Subject: Dredging robot for ponds, tanks and culverts

We clear sludge for parks and water companies, usually where draining isn't allowed. Please design a tracked hydraulic dredging robot with a 900 mm head, driven from the bank and working fully submerged. Our depots and sister firms will take 60 a year. Their fitters have ordinary workshop tools.

It must lift soft silt mixed with stones up to 40 mm. We want up to 200 m³/h or up to 25 m of head, not both at once, into our discharge hose, which has a 4 inch cam-lever coupling. The head should cut 80 mm below the tracks and carry clear of an 80 mm step. Travel is from 3 to 15 m/min. Average ground pressure must stay under 15 kPa, and travelling must not scar concrete.

Each shore station gives 95 L/min of ester oil at 160 bar, 150 L/min of water at 10 bar, and 170 W at 24 V DC, over 50 m lines. Its hose ends are fixed: ISO 7241-A for pressure, a 1 inch ISO 14541 screw coupling for return, 3/8 inch ISO 7241-A for leakage oil, a 40 mm claw coupling for water, and one cable. Crews connect them in the dark, so no hose may fit another's place. The lines get dragged and snagged, and their couplings must not carry that pull.

The robot passes gates and culverts 1.2 m wide and 1.2 m high, and rides on a 2 m trailer bed. It may weigh 550 kg dry. Our hoists lift 1 tonne, and the robot often comes up full of water.

Culverts are dark, so it needs lights. Electrics must be IP68. When the stop is pressed, everything must come to rest and the head must stay up. A closed return line must never put oil in the pond.

The designer's answer:

**What the brief asks of the machine**

The oil sets the limits: 95 L/min at 160 bar is 25 kW. The load cases are:
- the tracks at the limit of their grip. About 482 kg of mostly steel weighs 4.1 kN under water, and a grip of 0.75 gives 3 kN
- a head stuck in the bed, with full pressure in the lift
- a hoist with the body full, about 715 kg or 7.0 kN
- a stone in the cutter.

**1. Put the pump on the head**

A pump in the body would need a suction hose of about 100 mm bore to flex through the whole lift, and the gap from hood to body is only 305 mm. So the pump stands on a welded suction box behind the hood and tilts with it. Only the oil, water and discharge hoses flex.

**2. Gather the silt with two opposed screws**

A plain suction mouth clears only the strip in front of it. A left-hand and a right-hand flight, 236 mm across at 160 mm pitch, push silt to a 160 mm opening in the middle. A paddle there feeds the mouth. Rolled liners follow the flights with a gap of 8.7 mm, so a 40 mm stone can't be drawn into a narrowing wedge. Four 4 mm nozzles loosen the bed ahead. At 10 bar the water leaves at 45 m/s, which takes at most 135 L/min.

**3. Drive the screw by chain**

A 224 mm motor in line with the screw would stand nearly 150 mm outside the track. A 1:1 chain case stays about 10 mm inside the track's outer edge, and the motor sits above the roof, inside the side plate.
- The 315 cm³ motor gives 340 N m at 60 rpm for about 20 L/min, and 425 N m at relief.
- The chain's pitch radius is 57 mm, so it pulls 425 / 0.0571 = 7.4 kN. A 16B-1 chain breaks at 60 kN.
- Stub shafts are drawn into 1:10 tapers with 40 kN. At a friction of 0.12 they hold 40 / (0.05 + 0.12) × 0.12 × 18.9 mm = 530 N m. A hexagon backs each taper up.
- Spherical roller bearings accept the error of a welded hood. Cassette seals bring their own hardened sleeves.

**4. Let stones pass under the impeller**

A closed impeller with narrow channels would jam. This vortex impeller runs in a recess, and its vanes end 46 mm above the casing floor.
- At 184 mm and 2,300 rpm the rim runs at 22 m/s, and v²/2g is 25 m.
- The 30 cm³ motor at 135 bar gives 64 N m in theory, against an estimated need of 60 N m.
- It takes 71 L/min. With 20 for the screw and 3 for slow travel, the total is 94 L/min.

The impeller is hardened 42CrMo4 and runs over a wear plate of 450 HB. The casing is ductile iron and the bearing pedestal grey iron.

**5. Lift with two cylinders**

The pump fills the middle, so one cylinder goes on each side. A 40/25 cylinder pulls 766 mm² × 16 MPa = 12.3 kN. The lever about the pivot is shortest with the head down, 232 mm, so the pair gives 5.7 kN m. Head, mud and hose, about 182 kg, need at most 0.8 kN m. The rest breaks a stuck head free. A counterbalance valve holds the head when power goes.

**6. Tracks for soft beds and concrete**

Rubber tracks 250 mm wide on a 966 mm wheelbase spread the dry weight to 482 × 9.81 / 0.483 m² = 9.8 kPa. With 200 mm tracks, the robot would press with 18 kPa when it comes ashore full of water. The hood's arms pass close inside the tracks, so the extra width lies outward. Steel tracks would scar concrete.

A nine-tooth sprocket moves the track 756 mm a turn, so 20 rpm is 15 m/min. If one track takes the whole 3 kN, it needs 3 kN × 0.12 m = 360 N m. The motor is rated at 500 N m. Greased idlers and rollers run on ball bearings behind mud seals. Box beams and laser-cut cheeks carry them, and flat stays tie the motor cheeks together.

**7. Let the body flood**

A sealed body would displace about 0.24 m³ and lift the tail with 240 kg. So water enters through sixty 4 mm slots, air leaves high at the back, and a rubber flap drains the floor during a hoist. Valves, plugs, lamps and junction box are sealed one by one.

**8. Take the pull off the shore lines**

Each coupling differs from the others. A folded guard reaches past them and carries two shackles for the hose grips and a clamp for the cable. The tank side is rated for 160 bar, so a closed return stalls the motors and spills nothing while the leakage line is coupled. The pump motor's case drains through its own line. A check valve relieves it into the return if that line is left off.

**9. Oil and wiring**

Five proportional valves stand on one drilled aluminium block under the lid. The head's oil hoses leave through the front wall and its slope. The cylinder hoses meet at two tees that hang free and must never be clamped to the hood. Five valve coils at 30 W and two 9 W lamps would make 168 W, and more at the station. So the controls lock the lift while the tracks drive, which leaves four coils and 138 W. The stop cuts the 24 V rail and every valve springs to rest.

**Making 60 a year**

- Frame, body, hood, guards, lugs: S235, laser-cut and folded, with the beams sawn from box section, then MIG-welded. This needs no tooling of its own. Bends keep inside radii of 4 to 8 mm.
- Flights: laser-cut sectors, pressed to half turns.
- Shafts, pins, hubs, housings: turned. Pivot lugs and arms are reamed in line after welding.
- Casing, pedestal, impeller, idlers: sand-cast with draft, then machined on their seats.
- Valve block: milled and drilled from bar.
- Gaskets and flap: laser-cut sheet.
- Bought: motors, cylinders, valves, tracks, chain, bearings, seals, lamps, couplings and 29 hoses.

**Assembly and service**

1. Weld and paint frame, hood, screw and jet bar.
2. Fit wheels, travel motors and sprockets. Lever on the tracks and tension them.
3. Fit wall fittings, the valve block with its valves, and the closed junction box through the hatch.
4. Set the screw in the hood, pass in the stubs and draw up the tapers.
5. Pin the hood to the frame and connect the cylinders.
6. Fit motor and chain, tension them, close the case and pack it with grease.
7. Build the pump and screw it to its seat.
8. Add hoses, check their slack through the full lift, test under pressure and close the lid.

The pump comes off by four foot screws and has two lifting loops. An M22 bolt pushes each taper free. Ordinary tools are enough: spanners, hexagon keys, circlip pliers, a torque wrench, a pry bar, a grease gun and a press.

**Check against the brief**

- 900 mm head: met, 903 mm over the side plates. The robot is 1,060 mm wide over the tracks, as ground pressure asks, so each runs about 80 mm outside the cleaned strip.
- Cut 80 mm deep: met, 94 mm at the lowest position. The side plates' toes then reach about 170 mm down, which suits soft silt only.
- Clear 80 mm: met, 97 mm under the lowest corner with the head up.
- 40 mm stones: met by size, 46 mm.
- 200 m³/h and 25 m: to be tested. The rim's 25 m is only a rough estimate for no flow and leaves no margin, and at full flow the 80 mm branch carries 11 m/s, which costs head and wears iron. The pump's curve has to be worked out first, and impeller or branch enlarged if it falls short.
- Discharge hose: met, the pump carries a 4 inch cam adapter.
- 3 to 15 m/min: the top speed is met at 20 rpm. The lowest takes 4 rpm, and the motor's maker must confirm that it turns steadily so slowly. At full travel the pump or screw must slow, since the oil runs short.
- Ground pressure: met at 9.8 kPa dry, and under water. Missed ashore while the body is still full: 715 kg gives 14.5 kPa, but with the 30 kg load reckoned at the head it is 745 × 9.81 / 0.483 m² = 15.1 kPa. The tracks must be wider, within the 1.2 m gate, and the robot must be weighed as it comes ashore.
- Concrete: rubber tracks, head carried clear. To be tested.
- Gate and trailer: met. About 1.06 m wide over the tracks, about 1 m high without the discharge hose, and 1.73 m long with the head up.
- Culvert: to be tested with the discharge hose on. It leaves upward from a height of about 0.6 m and must bend back below 1.2 m.
- Mass: the sum of the pieces is about 482 kg. Met against 550 kg, to be weighed.
- Hoist: met at about 715 kg. If one leg took half of that at 45 degrees, it would pull 5.0 kN. The M20 eyes are rated 11.8 kN in line and about 8.4 kN at 45 degrees.
- Water: met at 135 of 150 L/min.
- Oil: an estimated 94 of 95 L/min with the head held still. Displacement takes 90, and the leakage on top has to be measured; if it is higher, the pump must slow. While the head lifts, the pump or screw must slow.
- Power: met with the lift locked while the tracks drive. Four coils and both lamps take 138 W, or about 149 W at a 24 V station. With all five coils on, the 50 m cable would drop about 2 V at 7 A, and the station would have to give about 182 W at 26 V. From a 24 V station only about 22 V reaches the valves, so their full flow has to be tested at that.
- Coupling mix-ups: met unless the station's pressure coupling is 3/8 inch too. The buyer still has to tell us its size.
- Line pull: met with slack behind the grips. Each shackle is rated 9.8 kN, against the tracks' 3 kN.
- Closed return: met while the leakage line is coupled, missed with both shut. The pump motor's case could then see more than the 10 bar it bears. A valve on board must shut the supply as the return's pressure nears 10 bar, and an accumulator on the case must take the oil that is still trapped under pressure. The valve's size and setting and the accumulator's volume have to be worked out, and both tested, also with cold oil. The valve's pressure drop comes off the pump motor's 135 bar, of which the estimated 60 N m takes 126 even in theory.
- Stop and held head: to be tested.
- Lights: met by two 9 W lamps that face ahead. Their reach in murky water is to be tested.
- IP68: each bought unit is rated, but the junction box gets eight sockets and is closed in assembly. It has to be tested under pressure, at a depth that the buyer must name.

The pump's feed hose bends to an estimated 79 mm radius, where about 100 mm is usual for its size. It and the return hose are wear parts. Both must be rerouted so that no bend is under 100 mm anywhere in the lift, which may cost some height. So must the screw's two hoses, which bend to about 75 mm where 90 mm is usual. This is missed as drawn, and the new routes have to be worked out over the whole lift. The track tensioner has no recoil spring, so a stone caught in the track loads the idler directly. This stays open: the load on axle and jack screws has to be worked out, and a spring added if they can't bear it.

The model that follows doesn't have these three changes yet: the wider tracks, the rerouted hoses, and the supply's shut-off valve with the case's accumulator. All three hold up its release.

design.py (build123d, millimetres) builds the pieces and their assembly, and ends with product, the parts list, where each made piece names the folder of its shop programs. Its other words: bodies: what moves as one, the first standing still; joins: how the copies of a body hold; joints: a tree, each at 0 in the pose drawn; loops: pins that close a linkage; couples: gears, screws, belts and cables; cables: drawn only; order: each copy with the way it comes from, and how far; show: about six seconds of the product at work; digs: goes into the ground; yearly: how many are made in a year; spec: the ratings, loads, sizes and flows of such a product; drives: what moves each axis; tools: tool points with their payload. Part 1 of 6:

FILE: design.py
"""Tracked hydraulic dredging robot with a 900 mm auger head. x across, y toward the tail, z up."""
import math
from functools import cache

from build123d import *


# ---------------------------------------------------------------- sizes
SIDES = (-1, 1)
COVER_T, BODY_T, HOOD_T, DECK_T, PLATE_T, LUG_T, BLOCK_T = 2.28, 3.42, 4.76, 6.35, 9.53, 12.7, 19.05  # stock sheet and plate
BODY_R, HOOD_R = 4, 5  # inside bend radii
GASKET_T, GASKET_GAP, LEAD_IN, FOUNDRY_STOCK = 2, 1.6, 0.5, 3  # a gasket as cut, and squeezed
CARD_T, FOAM_T, FOAM_GAP = 0.5, 4, 2.6  # gasket paper; closed-cell foam as cut, and squeezed
BONDED_SEALS = {6: (6.7, 11, 1), 8: (8.7, 14, 1)}
SEAT_GRIP, BORE_GRIP, SLIP = 0.01, 0.02, 0.04  # a bearing seat over its nominal size; a tight bore, and a sliding shaft, under it
CLEAR = {3: 3.4, 5: 5.5, 6: 6.6, 8: 9, 10: 11, 12: 13.5, 16: 16.5}  # clearance holes; the M16 bolts are pins
HEXAGONS = {6: (10, 4, 5.2), 8: (13, 5.3, 6.8), 10: (16, 6.4, 8.4), 12: (18, 7.5, 10.8), 16: (24, 10, 14.8)}  # flats, head, nut
LOCK_WASHER = (10.7, 16.6, 2.5)  # a DIN 25201 pair for M10
SOCKETS = {3: 2.5, 4: 3, 5: 4, 6: 5, 8: 6, 12: 10}  # keys of cap screws
KEYS = {8: (7, 4, 3.3), 10: (8, 5, 3.3)}  # DIN 6885, by width: height, depth in the shaft, depth in the hub

# Tracks
TRACK_X, TRACK_W, TRACK_PITCH, TRACK_LINKS = 405, 250, 84, 32
WHEEL_R, CARCASS, TREAD = 114, 22, 18
AXLE_Z, IDLER_Y = WHEEL_R + CARCASS + TREAD, 440
TRACK_TEETH, TOOTH_TIP_R, TOOTH_ROOT_W, TOOTH_TIP_W = 9, 134, 40, 16
WHEELBASE = (TRACK_LINKS - TRACK_TEETH) * TRACK_PITCH / 2
SPROCKET_Y = IDLER_Y + WHEELBASE
HORN_GAP, HORN_W, HORN_H = 24, 12, 20
BEAM_W, BEAM_H, BEAM_WALL, BEAM_R = 101.6, 50.8, 3, 6
BEAM_FRONT, BEAM_L, CROSS_YS, FLOOR_Z = 600, 660, (651, 1010), 219
CHEEK_X = TRACK_X - BEAM_W / 2 - PLATE_T  # the face that carries the travel motor
ROLLER_D, ROLLER_WAIST, ROLLER_YS = 100, 57, (680, 923, 1166)
ROLLER_Z = CARCASS + TREAD + ROLLER_D / 2
WHEEL_W, AXLE_D, AXLE_COLLAR_D, AXLE_COLLAR_L, AXLE_TAP, AXLE_DRILL = 98, 24.98, 28.575, 44, 25, 30
AXLE_L, IDLER_AXLE_L, AXLE_WAY, IDLER_WASHER = 101.4, 158.2, 25.5, (13, 37, 3)  # the idler's axle goes through fork and sliders
IDLER_RIM_W, IDLER_RIM_R, IDLER_WEB, IDLER_HUB_D = 20, 98, 12, 70
WHEEL_BEARING, WHEEL_CLIP, WHEEL_SEAL = (25, 47, 12), (47, 49.5, 1.75), (25, 52, 10)  # 6005; DIN 472 bore, groove, thickness; cassette seal
WHEEL_CLIP_Z = AXLE_COLLAR_L / 2 + WHEEL_BEARING[2]
WHEEL_SHOULDER_D, WHEEL_SEAL_Z, IDLER_NIPPLE = 41, 38.4, (36, 17)  # grease fills the hub and drives mud out past the seals; radius and z of the idler's nipple
SLIDER, JACK_Y, JACK_OUT, JACK_L, FORK_NOSE, FORK_HALF = 40, 490, 15, 70, -35, 40
TAKE_UP = (-10, 30)  # the idler goes forward as the track wears, and back to let it off
STAY_W, STAY_OFF = 30, 57.5  # flat bars that carry the pull of the tracks from cheek to cheek
HUB_D, HUB_L, HUB_FLANGE_D, HUB_FLANGE_T, HUB_BOLT_R = 60, 49, 110, 14, 43
END_WASHER_D = 44

# Orbital motors: SAE B four-bolt flange, 32 mm shaft with a 10 x 8 key
MOTOR_L, MOTOR_SQUARE, MOTOR_FLANGE_T, MOTOR_BOLT_R, MOTOR_HOLE_D, MOTOR_SPIGOT = 224, 96, 18, 63.5, 14.3, 101.6
MOTOR_SHAFT_D, MOTOR_SHOULDER, MOTOR_SHAFT_L, MOTOR_KEY_Z, MOTOR_KEY_L = 32, 10, 58, 34, 45
MOTOR_SEAMS, MOTOR_PORT_FACE, MOTOR_PORTS = (60, 86, 112, 134), 62, ((-17, 174), (17, 195))
LONG_SHANK, GROMMET, GROMMET_LIP = (27, 32), (27, 33, 39, 35), 2.5  # the travel motors' unions rise through the floor; bore, hole, rim and barb of their grommets
HUB_RING_Z = TRACK_X - BLOCK_T / 2 - CHEEK_X - MOTOR_SHOULDER

# Body
BODY_HALF, TUB_HALF, BODY_FRONT, BODY_BACK = 370, 205, 560, 1560
SPONSON_Z, CREASE_Z, DECK_Z = 400, 543, 650
BODY_Y, BODY_L = (BODY_FRONT + BODY_BACK) / 2, BODY_BACK - BODY_FRONT - 2 * BODY_T
SLOPE_RUN = DECK_Z - DECK_T - CREASE_Z + BODY_T * math.tan(math.radians(22.5))  # of the 45 degree faces, inside
SLOPE_L, CORNER_GAP = SLOPE_RUN * math.sqrt(2), 1.2
HATCH_W, HATCH_L, HATCH_Y, LID_LAP = 360, 640, 1040, 25
HANDLE_D, HANDLE_L, HANDLE_H, HANDLE_BEND, HANDLE_Y = 9.525, 130, 50, 20, 200
LID_BOLTS = [(s * (HATCH_W + LID_LAP) / 2, k * (HATCH_L + LID_LAP - 40) / 4) for s in SIDES for k in range(-2, 3)] + [(k * 65, s * (HATCH_L + LID_LAP) / 2) for s in SIDES for k in SIDES]
EYES, HOOK_Y = ((-238, 692), (238, 692), (0, 1425)), 800  # each ring lies in the plane of its leg of a three-leg sling
EYE_PAD_D, EYE_PAD_H, EYE_HOLE_D = 50.8, 20, 21
# The body fills, so that it stays on the bed: from the nose, which goes under first, through slots that keep stones and weed out. The air leaves at the tail, and a flap empties the floor
SLOT_W, SLOT_L, SLOT_XS, SLOT_Z, VENT_D, VENT_X, VENT_UP = 4, 90, range(230, 341, 22), 475, 12, 60, 125
INLET_L, INLET_Z, FRONT_INLET_XS, SIDE_INLET_YS = 110, 295, range(-32, 113, 16), range(590, 975, 16)
SCUPPER, SCUPPER_XS, SCUPPER_Z = (16, 40), range(-144, 145, 24), 245  # windows, whose bars back the flap
FLAP, FLAP_STRIP_W, FLAP_Z, FLAP_BOLT_XS = (330, 70), 20, 279, (-150, -50, 50, 150)
RAIL_D, RAIL_WALL, RAIL_W, RAIL_H, RAIL_BEND, RAIL_UP = 21.3, 2.8, 510, 135, 50, 58
STUB_Y, STUB_UP, STUB_ANGLE, STUB_OUT, STUB_IN = 680, 88, 35, 78, 52
FRONT_PORTS = {"auger a": (-130, 487, 12), "auger b": (-232, 462, 12), "lower": (130, 487, 8), "raise": (232, 462, 8)}  # x, z, hose size
PUMP_PORT_X, PUMP_PORT_UP, GLAND_X, GLAND_UP, GLAND_D = 98, 62, 170, 98, 16  # UP: along the slope from the crease
SUPPLY_X, SUPPLY_Z, WATER_Z, SOCKET_Z, SOCKET_D = 55, 438, 515, 350, 32
FRONT_DRAIN, TAIL_DRAIN = (-70, 255), (-135, 350)  # x and z of the pump motor's own leak line; in front it lies near the hood's pivot
# The tail guard doubles the wall under the shore lines and reaches past their couplers; their grips hang on its shackles, and its bar carries the tether's clamp
GUARD_ZS, GUARD_OUT, GUARD_R, GUARD_KNEE, GUARD_TIP_Z, GUARD_CORNER, GUARD_BAR_W = (305, 535), 140, 8, 55, 465, 24, 45
SHACKLE_Z, SHACKLE_HOLE, SHACKLE_PIN, SHACKLE_BOW, SHACKLE_JAW, SHACKLE_EYE, SHACKLE_IN = 290, 17, 16, 13, 21, 32, 49  # DIN 82101 A, size 1
TETHER_CLAMP, TETHER_CLAMP_PITCH = (42, 30, 33), 26  # DIN 3015-1, size 2
TAIL_Y = BODY_BACK + DECK_T
LAMP_X, LAMP_Y, LAMP_Z, LAMP_D, LAMP_GLASS_D, LAMP_CAN_D, LAMP_DEPTH = 241, 584, 671, 138, 92, 100, 42
LAMP_PIVOT, LAMP_SPAN, BRACKET_UP, BRACKET_BOLT_X, BRACKET_W = 20, 104, 42, 13, 26
LEDS = [(13 * math.cos(math.radians(a)), 13 * math.sin(math.radians(a))) for a in (60, 180, 300)] + [(35 * math.cos(math.radians(a)), 35 * math.sin(math.radians(a))) for a in range(20, 380, 60)]

# Valves and electrics
SHELF_L, SHELF_W, MANIFOLD_Y = 470, 30, 1060
MANIFOLD_W, MANIFOLD_L, MANIFOLD_H, MANIFOLD_BOLT_X, MANIFOLD_BOLT_Y = 101.6, 312, 82, 41, 146
MANIFOLD_Z = SPONSON_Z + BODY_T + PLATE_T
GALLERY_X, GALLERY_DEPTH, GALLERY_D, FEED_D, FEED_ANGLE, WORK_DEPTH, WORK_D, PORT_TAP = 18, 58, 20.5, 7, 10, 24, 9, 17
STATIONS = {"pump": -96, "auger": -35, "lift": 15, "left track": 65, "right track": 115}  # y
SMALL_STATIONS = list(STATIONS)[1:]
VALVE_SCREWS, VALVE_PIN = ((-21.5, -15.5), (19, -16.25), (19, 16.25), (-21.5, 15.5)), (11.5, -16.25)  # ISO 4401 size 03, seen from above: P toward -y, T toward +y
VALVE_P, VALVE_A, VALVE_H, SANDWICH_H, VALVE_CAP_H, VALVE_TAP = 10.4, 8.75, 42, 40, 26, 10
WORK_REACH, FEED_DEPTH = MANIFOLD_W / 2 - VALVE_A + 4, GALLERY_DEPTH + 2
PUMP_WAYS, PUMP_SCREWS = {"P": (0, -16.7), "B": (-10.3, -1.6), "T": (23.8, 9.5)}, (54, 46)  # ISO 4401 size 05, seen from above; A is left shut
PUMP_WAY_D, PUMP_WORK_D, PUMP_FEED_DEPTH, PUMP_VALVE_H, PUMP_VALVE_GRIP, PUMP_VALVE_TAP = 11, 12, 66, 70, 30, 12
BOX_Y, BOX_W, BOX_L, BOX_H, BOX_WALL, BOX_LID_T = 1275, 220, 120, 60, 4, 6
BOX_FEET, BOX_SCREWS, BOX_SOCKET_PITCH, BOX_SOCKET_Z = (250, 60), (204, 104), 26, 26
BOX_Z, STAND_X, STAND_TIP, STAND_W = 556, 212, 116, 84  # the box stands just under the lid
LEAD_THREAD, INLET_THREAD, PLUG_SEAT, PLUG_L, WIRE_D, INLET_WIRE_D, TETHER_D, BOOT_END = 12, 25, 8, 40, 6, 12, 17, 44
BOARD_W, BOARD_L, BOARD_T, BOARD_Z, TERMINAL_Y = 186, 76, 1.6, 10, 31
BOARD_HOLES = [(a * x, b * 13) for a in SIDES for x in (39, 88) for b in SIDES]

# Hood; (u, w) are measured from the auger, back and up, along the leaning side plates
HOOD_W, AUGER_Y, AUGER_Z, LEAN = 900, 108, 172, 10
HOOD_IN = HOOD_W / 2 - PLATE_T
DRIVE_PLATE_T = LUG_T  # of the left side plate and the motor plate
EDGE_U, ROOF_W, ROOF_BREAK_U, ROOF_SLOPE, HOOD_BACK = -79, 137, 8, 24, 255
SKID_Z, SCRAPER_Z, SCRAPER_RUN, PLATE_LAP = 5, 62, 52, 6
TOWER_W, TOWER_U, TOWER_CORNER, TOWER_HOLE_D, TOWER_HOLE_DOWN = 354, 148, 20, 4, 8
MOUTH_D, MOUTH_Z, MOUTH_TOP = 160, 165, 226  # flat top, clear of the bend
LINER_XS, LINER_START, LINER_LEAD, LINER_TAIL = (110, 375), -25, 16, 10  # a trough round the flights, whose edge strips stones off them
PIVOT_Y, PIVOT_Z, ARM_X, ARM_R, ARM_FOOT, ARM_SHOULDER = 545, 195, 247, 30, 80, 278
ARM_HOLES = ((-232, -28, 84), (-146, -19, 60), (-80, -11, 40))  # y and z from the pivot, diameter
PIVOT_D, BUSH_D, BUSH_L, LUG_GAP, PIVOT_LUG_R, PIVOT_LUG_DROP = 20, 25, 21, 22.5, 28, 35
REAMER_WAY = 22  # through all four cheeks, on the pivots' axis
BUSH_GRIP, BUSH_PLAY = 0.06, 0.08  # its bore closes by most of the grip
PIN_END, PIN_GROOVE_D, PIN_GROOVE_W, KEEPER_DROP, KEEPER_PITCH, KEEPER_H = 13, 15, 5, 20, 26, 24
PIN_L = LUG_GAP + 2 * PLATE_T + PIN_END + 2
GREASE_D, GREASE_Z, NIPPLE_TAP = 3, -PLATE_T - LUG_GAP / 2, 8
LIFT_RANGE = (-20, 15)  # -10 to +25 degrees from upright side plates, which lean back by LEAN as drawn
RAM_X, RAM_BASE, RAM_EYE = 320, (530, 522), (240, 299)
RAM_CLOSED, RAM_STROKE, RAM_BORE, RAM_ROD, RAM_TUBE, RAM_EYE_D, RAM_EYE_W = 291, 165, 40, 25, 50, 34, 30
RAM_PORTS, RAM_PORT_FACE, RAM_LUG_R, RAM_LUG_GAP, RAM_EYE_BORE = (50, 222), 32, 18, 32, 16.2
RAM_L = math.dist(RAM_BASE, RAM_EYE)
RAM_CAP_L, RAM_GLAND_L, RAM_PIPE_D, RAM_PIPE_OUT, RAM_PIPE = 14, 12, 25, 32, (42, 232)
PAD_X, PAD_W, PAD_YS, ROD_LUG_YS = 295, 150, (142, 272), (180, 252)  # spreads the cylinder's pull over the roof, and leads it to the arm
CHUTE_W, CHUTE_Z, CHUTE_KNEE, CHUTE_BACK, SEAT_Z, SEAT_W = 170, 76, 350, 447, 290, 244
SUCTION_CHEEK_TIP = 3  # it ends this short of the seat's front edge, so that the weld closes the box
STRIP_BOLT_U, STRIP_BOLT_WS, STRIP_W = -66, (88, 58, -102), 36

# Auger and its drive
TUBE_D, TUBE_WALL, TUBE_L, BUSH_END, BUSH_SPIGOT = 66.675, 4.76, 700, 392, 46
FLIGHT_D, FLIGHT_PITCH, FLIGHT_START, FLIGHT_TURN, FLIGHT_HALVES = 236, 160, 122, 12, 3
FLIGHT_BORE, FLIGHT_GAP = TUBE_D + 0.3, 0.3  # the halves stand this many degrees apart, for the weld's root
PADDLE_W, PADDLE_R, PADDLE_LIP, PADDLE_TURN = 146, 110, 28, 208
HOUSING_D, HOUSING_FLANGE_T, HOUSING_BODY_D, HOUSING_L, HOUSING_BOLT_R, HOUSING_LOBE_R = 150, 8, 112, 42, 60, 13
HOUSING_SPIGOT_D, HOUSING_SPIGOT_L, HOUSING_LIP_D, HOUSING_LIP_T, HOUSING_RELIEF_D, HOUSING_NIPPLE_Z, SLEEVE_ROOM = 96, 9.5, 41, 3, 76, 24, (54, 1)
HOUSING_X, CAP_D = HOOD_IN - CARD_T, 144
AUGER_BEARING, AUGER_BEARING_Z, AUGER_CLIP, AUGER_SEAL = (45, 85, 23), -2, (85, 88.5, 3), (40, 62, 12)  # 22209, which aligns itself to the welded hood; cassette seal
# A screw draws each stub into a 1:10 taper with 40 kN, so that auger and stubs are one stiff shaft on two bearings; a hexagon at the tip backs up the taper's grip
STUB_TAPER, TAPER_L, TAPER_DRAW, STUB_FLATS, STUB_HEX_L, STUB_PLAY = 0.1, 45, 3, 30, 23, 0.2  # DRAW: room that the taper has left at either end
STUB_COLLAR_D, STUB_CLIP, DRAW_BORE, DRAW_THREAD, DRAW_SCREWS, CHIP_ROOM = 53.975, (45, 42.5, 1.75), 13, 17, (160, 110), (36, 6)  # DIN 471 shaft, groove, thickness; lengths of the M12 screws
PULLER_D, PULLER_BORE, PULLER_TAP = 22, 20.5, 18  # an M22 x 1.5 bolt, run down onto the loosened screw, frees the taper
IDLE_PLAY, IDLE_END = 2, 8  # the play takes up the error in the hood's width and in the tapers' seats
CHAIN_PITCH, CHAIN_ROLLER, CHAIN_TEETH, CHAIN_LINKS = 25.4, 15.88, 14, 32  # ISO 606 16B-1
CHAIN_WHEEL_T, CHAIN_WHEEL_L, STUB_WHEEL_L, STUB_WHEEL_FLATS, CHAIN_HUB_D, CHAIN_SCREW_Z = 16.2, 60, 45, 34.925, 70, 30
CHAIN_R = CHAIN_PITCH / 2 / math.sin(math.pi / CHAIN_TEETH)
CHAIN_CENTRES = (CHAIN_LINKS - CHAIN_TEETH) * CHAIN_PITCH / 2
MOTOR_U = 39
MOTOR_W = math.sqrt(CHAIN_CENTRES ** 2 - MOTOR_U ** 2)
MOTOR_X = HOOD_IN - DRIVE_PLATE_T - 2 * CARD_T  # of the auger motor's flange
DRIVE_STUB_L = MOTOR_X + MOTOR_SHOULDER + CHAIN_WHEEL_L - HOUSING_X  # from the housing to the wheels' outer faces
MOTOR_PLATE, MOTOR_PLATE_UP, MOTOR_SLOT = (196, 178), 8, 16
PLATE_BOLTS = [(-79, -42), (-79, 70), (62, -48), (62, 62)]
COVER_DEPTH, COVER_LOW_R, COVER_HIGH_R, COVER_HIGH_W = 60, 75, 105, 237
COVER_SCREW_OUT, COVER_SCREW_WS, COVER_BLOCK = 10, (226, 24), (20, 16)
COVER_LAND, POST_D, POST_WAYS, POST_TAP = (-3, 8), 19.05, (85, 140), 16  # two posts between the chain's runs draw the cover onto its gasket
JET_X, JET_U, JET_L, JET_D, JET_WALL = -20, -106, 804, 26.9, 2.9
NOZZLE_XS, NOZZLE_DIP, SOCKET_OD, SOCKET_END, SOCKET_SPIGOT, NOZZLE_L, NOZZLE_FLATS, NOZZLE_BORE = (-348, -130, 130, 348), 57, 24, 35, 14, 24, 15.875, 4
JET_END_FLATS, JET_END_T = 31.75, 12
CLAMP_XS, CLAMP_W, CLAMP_L, CLAMP_H, CLAMP_PITCH, CLAMP_CAP_T = (-295, 175), 33, 80, 40, 45, 3  # DIN 3015-3 twin clamp, size 4

# Pump
PUMP_Y, PUMP_TURN, OUTLET = 335, -25, (168, -75)
CASING_R, CASING_H, CASING_WALL, PARTING_Z, SEAM_R, BRANCH_BLEND, NECK_BLEND = 128, 112, 9, 58, 1.5, 20, 6
SKIRT_R, SKIRT_T, SKIRT_Z = 96, 8, 74  # the impeller runs in a recess, over a passage of 46
FOOT_D, FOOT_H, NECK_D, NECK_Z, NECK_BORE, NECK_BOLT_R, NECK_SCREWS = 222, 15, 160, 130, 80, 68, 8
BRANCH_R, BRANCH_BORE, ELBOW_R, OUTLET_BORE, OUTLET_Z = 51, 80, 74, 90, 117
OUTLET_SEAT_D, OUTLET_SEAT_L, OUTLET_PLAY, OUTLET_FLANGE_D, OUTLET_FLANGE_T, OUTLET_SCREW_R, OUTLET_SCREWS, OUTLET_TAP = 100, 8, 0.2, 144, 10, 65.5, 8, 12
OUTLET_PAD_ANGLES, OUTLET_PAD_Z = (-36, -14), 90  # iron between skirt and wall, under the one outlet screw that stands over the chamber
FOOT_BOLTS, FOOT_BOSS_D, FOOT_BORE, RING_LEAD_IN = (208, 90), 22, 187, 1
WEAR_D, WEAR_BORE, WEAR_SCREW_R, WEAR_RING, WEAR_RING_Z, WEAR_GROOVE = 186.8, 100, 72, (180, 3), 9, (182.2, 4)  # the volute seals on the wear plate's rim
IMPELLER_D, VANES, VANE_T, VANE_H, VANE_EYE_R, VANE_SWEEP, SHROUD_T = 184, 6, 10, 22, 22, 25, 8  # a vortex impeller: a 40 mm stone passes under it
IMPELLER_HUB_D, IMPELLER_HUB, IMPELLER_BORE, IMPELLER_Z = 50, (-24, 12), 25, 92
PEDESTAL_H, PEDESTAL_FLANGE_D, PEDESTAL_FLANGE_T, COLUMN_D, PEDESTAL_SPIGOT_L, PEDESTAL_STEP_D = 168, 156, 16, 96, 8, 108
HEAD_SQUARE, HEAD_CORNER, HEAD_H, HEAD_BOLT_R, HEAD_SPIGOT, HEAD_TAP = 114, 13, 26, 62.5, 100, 17  # ISO 3019-2 four-bolt flange, size 100, so that the motor fits
LOOP_WIRE, LOOP_TOP, LOOP_KNEE, LOOP_FOOT, LOOP_H, LOOP_BEND = 7.938, 32, 18, 104, 84, 12
LOOP_PIN_L, LOOP_HOLE, LOOP_OUT, LOOP_Z, LOOP_LUG_W, LOOP_LUG_R = 42, 9, 66, 155, 18, 12
AIR_VENT_D, AIR_VENT_Z = 6, 6  # lets the air out of the impeller's recess, from the top of the seal's room toward the tail
COLUMN_SEAM_ANGLE, COLUMN_SEAM_D, COLUMN_SEAM_H = -72, 4, 0.8
OIL_PLUG_Z, OIL_BOSS_OUT, OIL_BOSS_D, OIL_RING = 104, 51, 24, (12.2, 16, 1.5)  # DIN 7603
SPIGOT_RING, SPIGOT_RECESS = (80, 2), (85.4, 1.5)  # the O-ring under the pedestal, and its seat
FLANGE_RING, FLANGE_RECESS = (100, 2), (105.4, 1.5)  # those under the motor and the outlet adapter
THRUST_BEARING, THRUST_Z, TOP_BEARING, TOP_Z, TOP_CLIP = (35, 72, 17), 32, (40, 80, 18), 122, (80, 83.5, 2.5)  # 7207 pair, 6208
FACE_SEAL_D, FACE_SEAL_L, FACE_SEAT_D, FACE_SEAT_T, SEAT_LEAD_IN, SEAL_ROOM_D = 30, 42.5, 45, 7, 2, 62  # EN 12756, length L1K
SHAFT_COLLAR_D, SHAFT_TOP, SHAFT_SOCKET_L, PUMP_KEY_L, PUMP_MOTOR_SHAFT = 46, 156, 44, 25, (25, 52)  # ISO 3019-2: the shaft is 42 long, from a shoulder 10 off the flange
SOCKET_PILOT_D, SOCKET_RELIEF, SHAFT_TAP = 22, (32, 9), 22  # the keyway runs out in the relief
HUB_TOP = IMPELLER_Z + IMPELLER_HUB[1] - NECK_Z  # from the pedestal's foot, like the shaft's other heights
SEAL_FACE_Z = HUB_TOP + FACE_SEAL_L - FACE_SEAT_T
SHAFT_FOOT = IMPELLER_Z + IMPELLER_HUB[0] - NECK_Z + 1
IMPELLER_KEY_Z, MOTOR_SOCKET_KEY_Z = (SHAFT_FOOT + HUB_TOP) / 2, 141
PUMP_MOTOR_FLANGE_T, PUMP_MOTOR_KNEE, PUMP_MOTOR_BEND, PUMP_MOTOR_TOP, PUMP_MOTOR_PORT_Y, DRAIN_Z, DRAIN_OUT = 16, 74, 20, 122, 20, 22, 44
SIDE_PLUG_D, SIDE_PLUG_L, SIDE_PLUG_HEAD = 27, 16, (32, 4)
CAM_NOSE_D, CAM_GROOVE_D, CAM_GROOVE_Z, CAM_GROOVE_R, CAM_NOSE_Z = 119.6, 109.6, 41, 9, 69  # A-A-59326 4 inch adapter
COUPLER_Z, COUPLER_D, COUPLER_H, TAIL_D, TAIL_L, COUPLER_TURN, CAM_PIN_R = 17, 140, 62, 102, 122, -78, 73

# Hoses by nominal bore: outside, thread (pitch 1.5), flats, tube, ferrule and its length, elbow radius, thread of a stud end
HOSES = {8: (16, 16, 19, 10, 21, 36, 16, 16), 12: (21, 22, 27, 14, 27, 44, 22, 22), 16: (26, 26, 32, 18, 33, 54, 33, 22)}
CONE_D, CONE_TUBE_D, CONE_STOP = 20.3, 18, 7.5  # ISO 8434-1 24 degree cone, size 18 L
STUD_L, COLLAR_T, NUT_SEAT, NUT_L, NECK_L, BULKHEAD_L, LOCK_NUT_T = 12, 8, 10, 18, 6, 32, 6
UNION_TOP = COLLAR_T + STUD_L - NUT_SEAT  # where a swivel nut's rim stands over a fitting's seat
TEE_ARM, BANJO_H, BANJO_L, CHECK_VALVE_L, CHECK_VALVE_NECK, KNEE, FERRULE_FLOOR, SHORT_SLEEVE = 28, 18, 62, 104, 14, 22, 4, 14


# ---------------------------------------------------------------- drawing aids
def polar(r, degrees):
    return Vector(r, 0).rotate(Axis.Z, degrees)


def lean(u, w):
    """A point of the leaning side plates, from the auger's axis."""
    return Vector(u, w).rotate(Axis.Z, -LEAN)


def from_auger(y, z):
    return Vector(y - AUGER_Y, z - AUGER_Z)


def grid(w, l):
    return [(a * w / 2, b * l / 2) for a in SIDES for b in SIDES]


def frame(origin, z, x=None):
    return Plane(origin=origin, x_dir=x, z_dir=z).location


def across(x, y, z, side=1):
    """A place whose z axis runs across the robot, and whose x axis runs toward the tail."""
    return frame((x, y, z), (side, 0, 0), (0, 1, 0))


def half_section(*points):
    """The section of a turned piece, from (diameter, z) or (diameter, z, chamfer) corners."""
    corners, outline = [Vector(p[0] / 2, p[1]) for p in points], []
    for k, (point, corner) in enumerate(zip(points, corners)):
        neighbours = (corners[k - 1], corners[(k + 1) % len(corners)])
        outline += [corner + (n - corner).normalized() * point[2] for n in neighbours] if len(point) > 2 else [corner]
    with BuildSketch(Plane.XZ) as section:
        with BuildLine():
            Polyline(*outline, close=True)
        make_face()
    return section.sketch


def folded_section(points, thickness, radius, plane=Plane.XY):
    """The section of a folded sheet, from the corners of the face that has the metal on its left."""
    points = [Vector(p) for p in points]
    lefts = [(b - a).normalized().rotate(Axis.Z, 90) for a, b in zip(points, points[1:])]
    middle = [p + (m + n) / (1 + m.dot(n)) * thickness / 2 for p, m, n in zip(points, lefts[:1] + lefts, lefts + lefts[-1:])]
    with BuildSketch(plane) as section:
        with BuildLine():
            FilletPolyline(*middle, radius=radius + thickness / 2)
        trace(line_width=thickness)
    return section.sketch


def eye_outline(eye, r, *corners):
    """A lug: round about its eye, with tangents to the first and last of its corners, which run anticlockwise."""
    eye, corners = Vector(eye), [Vector(c) for c in corners]
    first, last = [eye + (c - eye).normalized().rotate(Axis.Z, way * math.degrees(math.acos(r / (c - eye).length))) * r for c, way in ((corners[0], -1), (corners[-1], 1))]
    with BuildSketch() as outline:
        with BuildLine():
            sides = Polyline(first, *corners, last)
            TangentArc(last, first, tangent=sides % 1)
        make_face()
    return outline.sketch


def hexagon(flats, plane=Plane.XY):
    with BuildSketch(plane) as section:
        RegularPolygon(flats / 2, 6, major_radius=False)
    return section.sketch


def bent_rod(corners, d, radius):
    with BuildPart() as wire:
        with BuildLine(Plane.XZ) as path:
            FilletPolyline(*corners, radius=radius)
        with BuildSketch(Plane(path.line @ 0, z_dir=path.line % 0)):
            Circle(d / 2)
        sweep(path=path.line)
    return wire.part


def rod(d, start, end, at=Location(), mode=Mode.ADD):
    """A round boss or bore along the z axis of a place."""
    with Locations(at * Pos(0, 0, (start + end) / 2)):
        Cylinder(d / 2, abs(end - start), mode=mode)


def bore(d, start, end, at=Location()):
    rod(d, start, end, at, Mode.SUBTRACT)


def drilled(d, depth, at=Location(), thread=0, thread_depth=0):
    """A blind hole with its drill point, down from a place; its thread is drawn at the major diameter."""
    point = d / 2 / math.tan(math.radians(59))
    mouth = ((thread, -thread_depth), (thread, 1)) if thread else ((d, 1),)
    steps = ((d, -thread_depth),) if thread else ()
    with BuildPart(mode=Mode.PRIVATE) as hole:
        revolve(half_section((0, 1), (0, -depth - point), (d, -depth), *steps, *mouth), Axis.Z)
    add(hole.part.moved(at), mode=Mode.SUBTRACT)


def shaft_keyway(shaft_d, width, length, z):
    """A keyway on the +x side of a shaft along z."""
    with BuildSketch(Plane((shaft_d / 2 - KEYS[width][1], 0, z), (0, 0, 1), (1, 0, 0))) as seat:
        SlotOverall(length, width)
    extrude(seat.sketch, amount=width, mode=Mode.SUBTRACT)


def hub_keyway(shaft_d, width, start, end):
    top = shaft_d / 2 + KEYS[width][2]
    with Locations((top / 2, 0, (start + end) / 2)):
        Box(top, width, end - start, mode=Mode.SUBTRACT)


def cone_seat(z, bore_d, way=1):
    """Corners of the seat for a hose end, from a stud's face at z into its bore."""
    depth = (CONE_D - CONE_TUBE_D) / 2 / math.tan(math.radians(12))
    return [(d, z - way * down) for d, down in ((CONE_D, 0), (CONE_TUBE_D, depth), (CONE_TUBE_D, CONE_STOP), (bore_d, CONE_STOP))]


def clip_groove(clip, z, way=1):
    """Corners of a circlip's groove in a bore, from z on."""
    bore_d, groove_d, width = clip[0], clip[1], way * (clip[2] + 0.1)
    return (bore_d, z), (groove_d, z), (groove_d, z + width), (bore_d, z + width)


# ---------------------------------------------------------------- track frame
def box_section(length):
    with BuildPart() as tube:
        with BuildSketch():
            RectangleRounded(BEAM_W, BEAM_H, BEAM_R)
            RectangleRounded(BEAM_W - 2 * BEAM_WALL, BEAM_H - 2 * BEAM_WALL, BEAM_R - BEAM_WALL, mode=Mode.SUBTRACT)
        extrude(amount=length / 2, both=True)
    return tube.part


@cache
def make_track_beam():
    return box_section(BEAM_L)


@cache
def make_cross_member():
    return box_section(2 * CHEEK_X)


def cheek_outline(*tail):
    """The idler's fork, which is open to the front, and the rollers' ears, from the idler's axis; tail closes the rear end."""
    top, low, ear, way = FLOOR_Z + 5 - AXLE_Z, FLOOR_Z - BEAM_H - 5 - AXLE_Z, ROLLER_Z - 22 - AXLE_Z, AXLE_WAY / 2
    ears = [(y - IDLER_Y + dy, z) for y in ROLLER_YS for dy, z in ((-62, low), (-20, ear), (20, ear), (62, low))]
    with BuildSketch() as outline:
        Polygon((PIVOT_Y - IDLER_Y - 20, top), (FORK_NOSE, FORK_HALF), (FORK_NOSE, -FORK_HALF), (110, -FORK_HALF), (150, low), *ears, *tail, align=None)
        fillet(outline.vertices(), 12)
        Polygon((FORK_NOSE, way + 3), (FORK_NOSE, -way - 3), (FORK_NOSE + 8, -way), (TAKE_UP[1], -way), (TAKE_UP[1], way), (FORK_NOSE + 8, way), align=None, mode=Mode.SUBTRACT)
        with Locations((TAKE_UP[1], 0)):
            Circle(way, mode=Mode.SUBTRACT)
        with Locations((PIVOT_Y - IDLER_Y, PIVOT_Z - AXLE_Z)):
            Circle(REAMER_WAY / 2, mode=Mode.SUBTRACT)
        with Locations(*[(y - IDLER_Y, ROLLER_Z - AXLE_Z) for y in ROLLER_YS]):
            Circle(CLEAR[12] / 2, mode=Mode.SUBTRACT)
    return outline.sketch


@cache
def make_outer_cheek():
    end, top = BEAM_FRONT + BEAM_L - IDLER_Y - 6, FLOOR_Z + 5 - AXLE_Z
    with BuildPart() as cheek:
        extrude(cheek_outline((end, top - BEAM_H - 10), (end, top)), amount=PLATE_T, dir=(0, 0, 1))
    return cheek.part


@cache
def make_inner_cheek():
    top, r = FLOOR_Z + 5 - AXLE_Z, MOTOR_BOLT_R + 20
    tail = (WHEELBASE - 150, top - BEAM_H - 10), (WHEELBASE - 35, -r), (WHEELBASE + 35, -r), (WHEELBASE + r, -35), (WHEELBASE + r, top), (WHEELBASE + 35, r), (WHEELBASE - 35, r), (WHEELBASE - 90, top)
    with BuildPart() as cheek:
        extrude(cheek_outline(*tail), amount=PLATE_T, dir=(0, 0, 1))
        with Locations((WHEELBASE, 0)):
            Hole(MOTOR_SPIGOT / 2 + 0.2)
            with PolarLocations(MOTOR_BOLT_R, 4):
                Hole(CLEAR[12] / 2)
    return cheek.part


@cache
def make_motor_stay():
    with BuildPart() as stay:
        with BuildSketch():
            Rectangle(2 * CHEEK_X, STAY_W)
        extrude(amount=PLATE_T)
    return stay.part


@cache
def make_jack_block():
    with BuildPart() as block:
        with BuildSketch():
            Rectangle(2 * JACK_OUT, 36)
            Circle(12 / 2, mode=Mode.SUBTRACT)
        extrude(amount=BLOCK_T)
    return block.part


@cache
def make_idler_slider():
    with BuildPart() as slider:
        with BuildSketch():
            RectangleRounded(SLIDER, SLIDER, 4)
            Circle(AXLE_WAY / 2, mode=Mode.SUBTRACT)
        extrude(amount=BLOCK_T)
    return slider.part


KEEPER_HOLES = [(s * KEEPER_PITCH / 2, -KEEPER_DROP) for s in SIDES]


@cache
def make_pivot_lug():
    root, top = CROSS_YS[0] - BEAM_W / 2 - PIVOT_Y, FLOOR_Z - PIVOT_Z
    with BuildPart() as lug:
        extrude(eye_outline((0, 0), PIVOT_LUG_R, (-PIVOT_LUG_R, -PIVOT_LUG_DROP), (PIVOT_LUG_R, -PIVOT_LUG_DROP), (root, top - BEAM_H), (root, top)), amount=PLATE_T, dir=(0, 0, 1))
        Hole(PIVOT_D / 2)
        with Locations(*KEEPER_HOLES):
            Hole(6 / 2)
    return lug.part


@cache
def make_pivot_pin():
    d, groove = PIVOT_D - SLIP, PIN_GROOVE_W
    with BuildPart() as pin:
        revolve(half_section((0, PIN_END), (d, PIN_END, 1), (d, groove), (PIN_GROOVE_D, groove), (PIN_GROOVE_D, 0), (d, 0), (d, PIN_END - PIN_L, 1), (0, PIN_END - PIN_L)), Axis.Z)
        drilled(5, PIN_END - GREASE_Z + 3, Pos(0, 0, PIN_END), 6, NIPPLE_TAP)
        bore(GREASE_D, 0, d, frame((0, 0, GREASE_Z), (1, 0, 0)))
    return pin.part


@cache
def make_keeper():
    with BuildPart() as keeper:
        with BuildSketch():
            with Locations((0, -PIN_GROOVE_D / 2 - 0.3 - KEEPER_H / 2)):
                RectangleRounded(KEEPER_PITCH + 20, KEEPER_H, 3)
            with Locations(*KEEPER_HOLES):
                Circle(CLEAR[6] / 2, mode=Mode.SUBTRACT)
        extrude(amount=HOOD_T)
    return keeper.part


@cache
def make_pivot_bush():
    d, inside, half = BUSH_D + BUSH_GRIP, PIVOT_D + BUSH_PLAY, BUSH_L / 2
    with BuildPart() as bush:
        revolve(half_section((inside, -half, LEAD_IN), (d, -half, LEAD_IN), (d, half, LEAD_IN), (inside, half, LEAD_IN)), Axis.Z)
    return bush.part


# ---------------------------------------------------------------- running gear
def axle(length):
    """It stands still, so the bearings slide onto it."""
    half, collar = length / 2, AXLE_COLLAR_L / 2
    with BuildPart() as shaft:
        revolve(half_section((0, -half), (AXLE_D, -half, 1), (AXLE_D, -collar), (AXLE_COLLAR_D, -collar), (AXLE_COLLAR_D, collar), (AXLE_D, collar), (AXLE_D, half, 1), (0, half)), Axis.Z)
        for side in SIDES:
            drilled(10.2, AXLE_DRILL, frame((0, 0, side * half), (0, 0, side)), 12, AXLE_TAP)
    return shaft.part


@cache
def make_wheel_axle():
    return axle(AXLE_L)


@cache
def make_idler_axle():
    return axle(IDLER_AXLE_L)


def wheel_bore():
    """From each end: the seal's counterbore, a circlip groove, and the bearing's seat with its shoulder."""
    d, seal, shoulder = WHEEL_BEARING[1] - BORE_GRIP, WHEEL_SEAL[1], AXLE_COLLAR_L / 2
    side = [(seal, WHEEL_W / 2, LEAD_IN), (seal, WHEEL_SEAL_Z), (d, WHEEL_SEAL_Z, LEAD_IN), *clip_groove((d, *WHEEL_CLIP[1:]), WHEEL_CLIP_Z)[::-1], (d, shoulder), (WHEEL_SHOULDER_D, shoulder)]
    return *side, *[(across_, -z, *bevel) for across_, z, *bevel in side[::-1]]


ROLLER_GAP = HORN_GAP + 2 * HORN_W + 6
ROLLER_NIPPLE_SEAT, IDLER_NIPPLE_SEAT = [frame((r, 0, z), (1, 0, 0), (0, 0, 1)) for r, z in ((ROLLER_WAIST / 2, 0), IDLER_NIPPLE)]


@cache
def make_roller():
    half, gap = WHEEL_W / 2, ROLLER_GAP / 2
    with BuildPart() as roller:
        revolve(half_section((ROLLER_D, -half, 1), (ROLLER_D, -gap), (ROLLER_WAIST, -gap), (ROLLER_WAIST, gap), (ROLLER_D, gap), (ROLLER_D, half, 1), *wheel_bore()), Axis.Z)
        bore(6, -ROLLER_WAIST / 2, 1, ROLLER_NIPPLE_SEAT)
    return roller.part


def idler_blank(stock=0):
    """Rim, web and hub, drafted from the middle; stock is what the foundry leaves for the lathe."""
    rim, half = 2 * (WHEEL_R + stock), WHEEL_W / 2 + stock
    side = [(rim, IDLER_RIM_W / 2), (2 * IDLER_RIM_R, IDLER_RIM_W / 2), (2 * IDLER_RIM_R - 12, IDLER_WEB / 2), (IDLER_HUB_D + 14, IDLER_WEB / 2), (IDLER_HUB_D + 2, IDLER_WEB / 2 + 6), (IDLER_HUB_D, half), (0, half)]
    with BuildPart() as blank:
        revolve(half_section(*[(d, -z) for d, z in side[::-1]], *([(rim + 1, 0)] if stock else []), *side), Axis.Z)
    return blank.part


@cache
def make_idler():
    with BuildPart() as idler:
        add(idler_blank())
        revolve(half_section((0, -WHEEL_W / 2 - 1), (0, WHEEL_W / 2 + 1), (IDLER_HUB_D, WHEEL_W / 2 + 1), (IDLER_HUB_D, WHEEL_W / 2), *wheel_bore(), (IDLER_HUB_D, -WHEEL_W / 2), (IDLER_HUB_D, -WHEEL_W / 2 - 1)), Axis.Z, mode=Mode.SUBTRACT)
        bore(6, -IDLER_NIPPLE[0], 1, IDLER_NIPPLE_SEAT)
    return idler.part


@cache
def make_sprocket_ring():
    root = math.sqrt(WHEEL_R ** 2 - (TOOTH_ROOT_W / 2) ** 2) - 1
    with BuildPart() as ring:
        with BuildSketch() as outline:
            Circle(WHEEL_R)
            with PolarLocations(0, TRACK_TEETH):
                Polygon((root, -TOOTH_ROOT_W / 2), (TOOTH_TIP_R, -TOOTH_TIP_W / 2), (TOOTH_TIP_R, TOOTH_TIP_W / 2), (root, TOOTH_ROOT_W / 2), align=None)
            fillet([v for v in outline.vertices() if v.center().length > WHEEL_R + 1], 5)
            Circle(HUB_D / 2 + 0.15, mode=Mode.SUBTRACT)
            with PolarLocations(HUB_BOLT_R, 6):
                Circle(CLEAR[10] / 2, mode=Mode.SUBTRACT)
            with PolarLocations(79, 6, 30):
                Circle(19, mode=Mode.SUBTRACT)  # mud falls through
        extrude(amount=BLOCK_T)
    return ring.part


@cache
def make_sprocket_hub():
    d, back = MOTOR_SHAFT_D + 0.02, HUB_RING_Z - HUB_FLANGE_T
    with BuildPart() as hub:
        revolve(half_section((d, 0, LEAD_IN), (HUB_D, 0, 1), (HUB_D, back), (HUB_FLANGE_D, back, 1), (HUB_FLANGE_D, HUB_RING_Z, 1), (HUB_D, HUB_RING_Z), (HUB_D, HUB_L, 1), (d, HUB_L, LEAD_IN)), Axis.Z)
        hub_keyway(MOTOR_SHAFT_D, 10, 0, HUB_L)
        with PolarLocations(HUB_BOLT_R, 6):
            Hole(10 / 2)
    return hub.part


@cache
def make_end_washer():
    with BuildPart() as washer:
        with BuildSketch():
            Circle(END_WASHER_D / 2)
            Circle(CLEAR[10] / 2, mode=Mode.SUBTRACT)
        extrude(amount=HOOD_T)
    return washer.part


def track_place(pitches):
    """A place on the track's inner face, counted back from the top of the sprocket; its y axis points outward."""
    wrap, run, step = TRACK_TEETH / 2, WHEELBASE / TRACK_PITCH, 360 / TRACK_TEETH
    turn, k = (0, pitches) if pitches < wrap + run else (180, pitches - wrap - run)
    return Rot(0, 0, turn) * Pos(WHEELBASE / 2 - max(k - wrap, 0) * TRACK_PITCH, 0) * Rot(0, 0, -min(k, wrap) * step) * Pos(0, WHEEL_R)


@cache
def make_rubber_track():
    with BuildPart() as core:  # a tread bar with its recess, and the guide horns of the steel core under it
        with BuildSketch():
            Polygon((-26, CARCASS - 4), (26, CARCASS - 4), (18, CARCASS + TREAD), (-18, CARCASS + TREAD), align=None)
        extrude(amount=TRACK_W / 2, both=True)
        with Locations((0, CARCASS + TREAD, 46)):
            Box(60, TREAD, 44, mode=Mode.SUBTRACT)
        with Locations(*[Location((0, CARCASS + TREAD, s * TRACK_W / 2), (45, 0, 0)) for s in SIDES]):
            Box(60, 12, 12, mode=Mode.SUBTRACT)
        with BuildSketch(*[Plane.XY.offset(s * (HORN_GAP + HORN_W) / 2) for s in SIDES]):
            Polygon((-17, 2), (-8, -HORN_H), (8, -HORN_H), (17, 2), align=None)
        extrude(amount=HORN_W / 2, both=True)
    with BuildPart() as track:
        with BuildSketch():
            SlotCenterToCenter(WHEELBASE, 2 * (WHEEL_R + CARCASS))
            SlotCenterToCenter(WHEELBASE, 2 * WHEEL_R, mode=Mode.SUBTRACT)
        extrude(amount=TRACK_W / 2, both=True)
        with Locations(*[track_place(k + 0.5) * Rot(0, 180 * (k % 2), 0) for k in range(TRACK_LINKS)]):
            add(core.part)
        with Locations(*[track_place(k) for k in range(TRACK_LINKS)]):
            Box(TOOTH_ROOT_W + 4, 2 * CARCASS + 12, HORN_GAP - 1, mode=Mode.SUBTRACT)  # windows for the teeth
    return track.part


# ---------------------------------------------------------------- body
def slope(half):
    """The outside of the 45 degree face over a wall that stands at y = -half: origin on the crease, y up the slope."""
    return Plane((0, -half, CREASE_Z - SPONSON_Z), (1, 0, 0), (0, -1, 1))


def wall_section(half, *foot):
    """A wall at y = -half with its slope, from the corners of its inner face."""
    y, crease = BODY_T - half, DECK_Z - DECK_T - SLOPE_RUN - SPONSON_Z
    return folded_section([*foot, (y, crease), (y + SLOPE_RUN, crease + SLOPE_RUN)], BODY_T, BODY_R, Plane.YZ)


def mitre_hips(half, width):
    """Trims both ends of a slope to the hips, where it meets its neighbours corner to corner."""
    start, bend = BODY_T * math.tan(math.radians(22.5)), BODY_R * math.tan(math.radians(22.5))
    with BuildSketch(slope(half)) as corners:
        Polygon((width + 1, start + bend), (width + 1, start + SLOPE_L), (width - SLOPE_RUN - 0.2, start + SLOPE_L), (width - CORNER_GAP, start + bend), align=None)
        mirror(about=Plane.YZ)
    extrude(corners.sketch, amount=BODY_T + 0.5, both=True, mode=Mode.SUBTRACT)

def end_wall(wall_holes, slope_holes):
    """Front or back of the body; holes are (x, z or way up the slope, diameter)."""
    low, inner = FLOOR_Z - SPONSON_Z, BODY_HALF - BODY_T
    with BuildPart() as wall:
        extrude(wall_section(0, (BODY_T, low)), amount=inner - CORNER_GAP, both=True)
        mitre_hips(0, inner)
        with Locations(*[(s * (TUB_HALF + BODY_HALF) / 2, 0, low / 2) for s in SIDES]):
            Box(BODY_HALF - TUB_HALF, 4 * BODY_T, -low, mode=Mode.SUBTRACT)  # room for the tracks
        for x, z, d in wall_holes:
            bore(d, -2 * BODY_T, 1, frame((x, 0, z - SPONSON_Z), (0, -1, 0)))
        for x, up, d in slope_holes:
            bore(d, -2 * BODY_T, 1, slope(0).location * Pos(x, up))
    return wall.part


def port_hole(size):
    return HOSES[size][1] + 0.5


@cache
def make_body_front():
    on_slope = [(PUMP_PORT_X, PUMP_PORT_UP, port_hole(16)), (GLAND_X, GLAND_UP, GLAND_D + 0.4), *[(LAMP_X + s * BRACKET_BOLT_X, BRACKET_UP, CLEAR[6]) for s in SIDES]]
    holes = [*[(x, z, port_hole(size)) for x, z, size in FRONT_PORTS.values()], (*FRONT_DRAIN, port_hole(8))]
    with BuildPart() as wall:
        add(end_wall(holes, [(s * x, up, d) for s in SIDES for x, up, d in on_slope]))
        with BuildSketch(Plane.XZ):
            with Locations(*[(x, INLET_Z - SPONSON_Z) for x in FRONT_INLET_XS]):
                SlotOverall(INLET_L, SLOT_W, rotation=90)
        extrude(amount=BODY_T, both=True, mode=Mode.SUBTRACT)
    return wall.part


TAIL_HOLES = [*[(s * SUPPLY_X, SUPPLY_Z, port_hole(16)) for s in SIDES], (0, WATER_Z, port_hole(16)), (0, SOCKET_Z, SOCKET_D + 0.4), (-TAIL_DRAIN[0], TAIL_DRAIN[1], port_hole(8))]  # seen from astern


@cache
def make_body_back():
    holes = [*TAIL_HOLES, *[(x, FLAP_Z, CLEAR[6]) for x in FLAP_BOLT_XS]]
    with BuildPart() as wall:
        add(end_wall(holes, [(s * VENT_X, VENT_UP, VENT_D) for s in SIDES]))
        with BuildSketch(Plane.XZ):
            with Locations(*[(x, SCUPPER_Z - SPONSON_Z) for x in SCUPPER_XS]):
                RectangleRounded(*SCUPPER, 4)
            with Locations(*[(s * x, SLOT_Z - SPONSON_Z) for s in SIDES for x in SLOT_XS]):
                SlotOverall(SLOT_L, SLOT_W, rotation=90)
        extrude(amount=BODY_T, both=True, mode=Mode.SUBTRACT)
    return wall.part


@cache
def make_tail_guard():
    """Its web lies on the back wall, and its wings carry on the walls of the tub."""
    (low, top), eye = GUARD_ZS, Vector(GUARD_CORNER - GUARD_OUT, SHACKLE_Z)
    with BuildPart() as guard:
        extrude(folded_section([(TUB_HALF, -GUARD_OUT), (TUB_HALF, 0), (-TUB_HALF, 0), (-TUB_HALF, -GUARD_OUT)], DECK_T, GUARD_R, Plane.XY), amount=top, dir=(0, 0, 1))
        with BuildSketch(Plane.YZ) as wing:
            foot = eye.Y - GUARD_CORNER
            Polygon((1, low), (1, top), (-GUARD_KNEE, top), (-GUARD_OUT, GUARD_TIP_Z), (-GUARD_OUT, foot), (foot - low - GUARD_KNEE, foot), (-GUARD_KNEE, low), align=None)
            fillet([v for v in wing.vertices() if v.X < 0], GUARD_CORNER)
            with Locations(eye):
                Circle(SHACKLE_HOLE / 2, mode=Mode.SUBTRACT)
        extrude(amount=TUB_HALF + 1, both=True, mode=Mode.INTERSECT)
        for x, z, d in TAIL_HOLES:
            bore(d, -1, DECK_T + 1, frame((x, 0, z), (0, -1, 0)))
    return guard.part


TETHER_CLAMP_BOLTS = [(s * TETHER_CLAMP_PITCH / 2, 0) for s in SIDES]


@cache
def make_guard_bar():
    with BuildPart() as bar:
        with BuildSketch():
            Rectangle(2 * (TUB_HALF - DECK_T), GUARD_BAR_W)
            with Locations(*TETHER_CLAMP_BOLTS):
                Circle(6 / 2, mode=Mode.SUBTRACT)
        extrude(amount=PLATE_T)
    return bar.part


def flap_piece(height, thickness):
    with BuildPart() as piece:
        with BuildSketch():
            with Locations((0, (FLAP_STRIP_W - height) / 2)):
                RectangleRounded(FLAP[0], height, 4)
            with Locations(*[(x, 0) for x in FLAP_BOLT_XS]):
                Circle(CLEAR[6] / 2, mode=Mode.SUBTRACT)
        extrude(amount=thickness)
    return piece.part


@cache
def make_drain_flap():  # mud presses it shut, and the water inside opens it
    return flap_piece(FLAP[1], GASKET_T)


@cache
def make_flap_strip():
    return flap_piece(FLAP_STRIP_W, BODY_T)


def body_side(side):
    """Sponson floor, wall and slope; side says toward which end the water stub's slot lies."""
    d, (ahead, out) = HOSES[16][1], (math.sin(math.radians(STUB_ANGLE)), math.cos(math.radians(STUB_ANGLE)) / math.sqrt(2))
    slot = (d + BODY_T * math.hypot(ahead, out)) / out + 1
    with BuildPart() as sheet:
        extrude(wall_section(0, (BODY_HALF - TUB_HALF + 9, BODY_T), (BODY_T, BODY_T)), amount=BODY_L / 2, both=True)
        mitre_hips(0, BODY_L / 2)
        with BuildSketch(slope(0).offset(-BODY_T / 2)):
            with Locations(Pos(side * (STUB_Y - BODY_Y), STUB_UP) * Rot(0, 0, math.degrees(math.atan2(out, side * ahead))) * Pos(0, side * 0.3)):
                SlotOverall(slot, d + 0.6)  # the stub lies on its lower edge
        extrude(amount=BODY_T, both=True, mode=Mode.SUBTRACT)
    return sheet.part


@cache
def make_left_body_side():
    return body_side(-1)


@cache
def make_right_body_side():
    return body_side(1)


@cache
def make_tub():
    h = SPONSON_Z - FLOOR_Z
    with BuildPart() as tub:
        extrude(folded_section([(-TUB_HALF, h), (-TUB_HALF, 0), (TUB_HALF, 0), (TUB_HALF, h)], BODY_T, BODY_R, Plane.XZ), amount=BODY_L / 2, both=True)
        with Locations(*[(s * (CHEEK_X - back), SPROCKET_Y + s * aside - BODY_Y) for s in SIDES for aside, back in MOTOR_PORTS]):
            Hole(GROMMET[1] / 2)
        with BuildSketch(Plane.YZ):
            with Locations(*[(y - BODY_Y, INLET_Z - FLOOR_Z) for y in SIDE_INLET_YS]):
                SlotOverall(INLET_L, SLOT_W, rotation=90)
        extrude(amount=TUB_HALF, both=True, mode=Mode.SUBTRACT)
    return tub.part


@cache
def make_deck():
    with BuildPart() as deck:
        with BuildSketch():
            Rectangle(2 * (BODY_HALF - BODY_T - SLOPE_RUN), BODY_L - 2 * SLOPE_RUN)
            with Locations((0, HATCH_Y - BODY_Y)):
                RectangleRounded(HATCH_W, HATCH_L, 25, mode=Mode.SUBTRACT)
                with Locations(*LID_BOLTS):
                    Circle(6 / 2, mode=Mode.SUBTRACT)
            with Locations(*[(x, y - BODY_Y) for x, y in EYES]):
                Circle(EYE_HOLE_D / 2, mode=Mode.SUBTRACT)
        extrude(amount=DECK_T)
    return deck.part


@cache
def make_eye_pad():
    with BuildPart() as pad:
        rod(EYE_PAD_D, 0, EYE_PAD_H)
        Hole(EYE_BOLT_D / 2)
    return pad.part


@cache
def make_lid():
    with BuildPart() as lid:
        with BuildSketch():
            RectangleRounded(HATCH_W + 2 * LID_LAP, HATCH_L + 2 * LID_LAP, 20)
            with Locations(*LID_BOLTS):
                Circle(CLEAR[6] / 2, mode=Mode.SUBTRACT)
        extrude(amount=BODY_T)
    return lid.part


HANDLE_CORNERS = [(-HANDLE_L / 2, 0), (-HANDLE_L / 2, HANDLE_H), (HANDLE_L / 2, HANDLE_H), (HANDLE_L / 2, 0)]


@cache
def make_lid_handle():
    return bent_rod(HANDLE_CORNERS, HANDLE_D, HANDLE_BEND)


@cache
def make_lid_gasket():  # keeps mud from settling on the valves
    with BuildPart() as gasket:
        with BuildSketch():
            RectangleRounded(HATCH_W + 2 * LID_LAP, HATCH_L + 2 * LID_LAP, 20)
            RectangleRounded(HATCH_W, HATCH_L, 25, mode=Mode.SUBTRACT)
            with Locations(*LID_BOLTS):
                Circle(CLEAR[6] / 2, mode=Mode.SUBTRACT)
        extrude(amount=GASKET_T)
    return gasket.part


@cache
def make_shelf_bar():
    with BuildPart() as bar:
        with BuildSketch():
            RectangleRounded(SHELF_L, SHELF_W, 3)
            with GridLocations(2 * MANIFOLD_BOLT_X, 1, 2, 1):
                Circle(8 / 2, mode=Mode.SUBTRACT)
        extrude(amount=PLATE_T)
    return bar.part


STAND_HOLES = [(BOX_FEET[0] / 2, s * BOX_FEET[1] / 2) for s in SIDES]
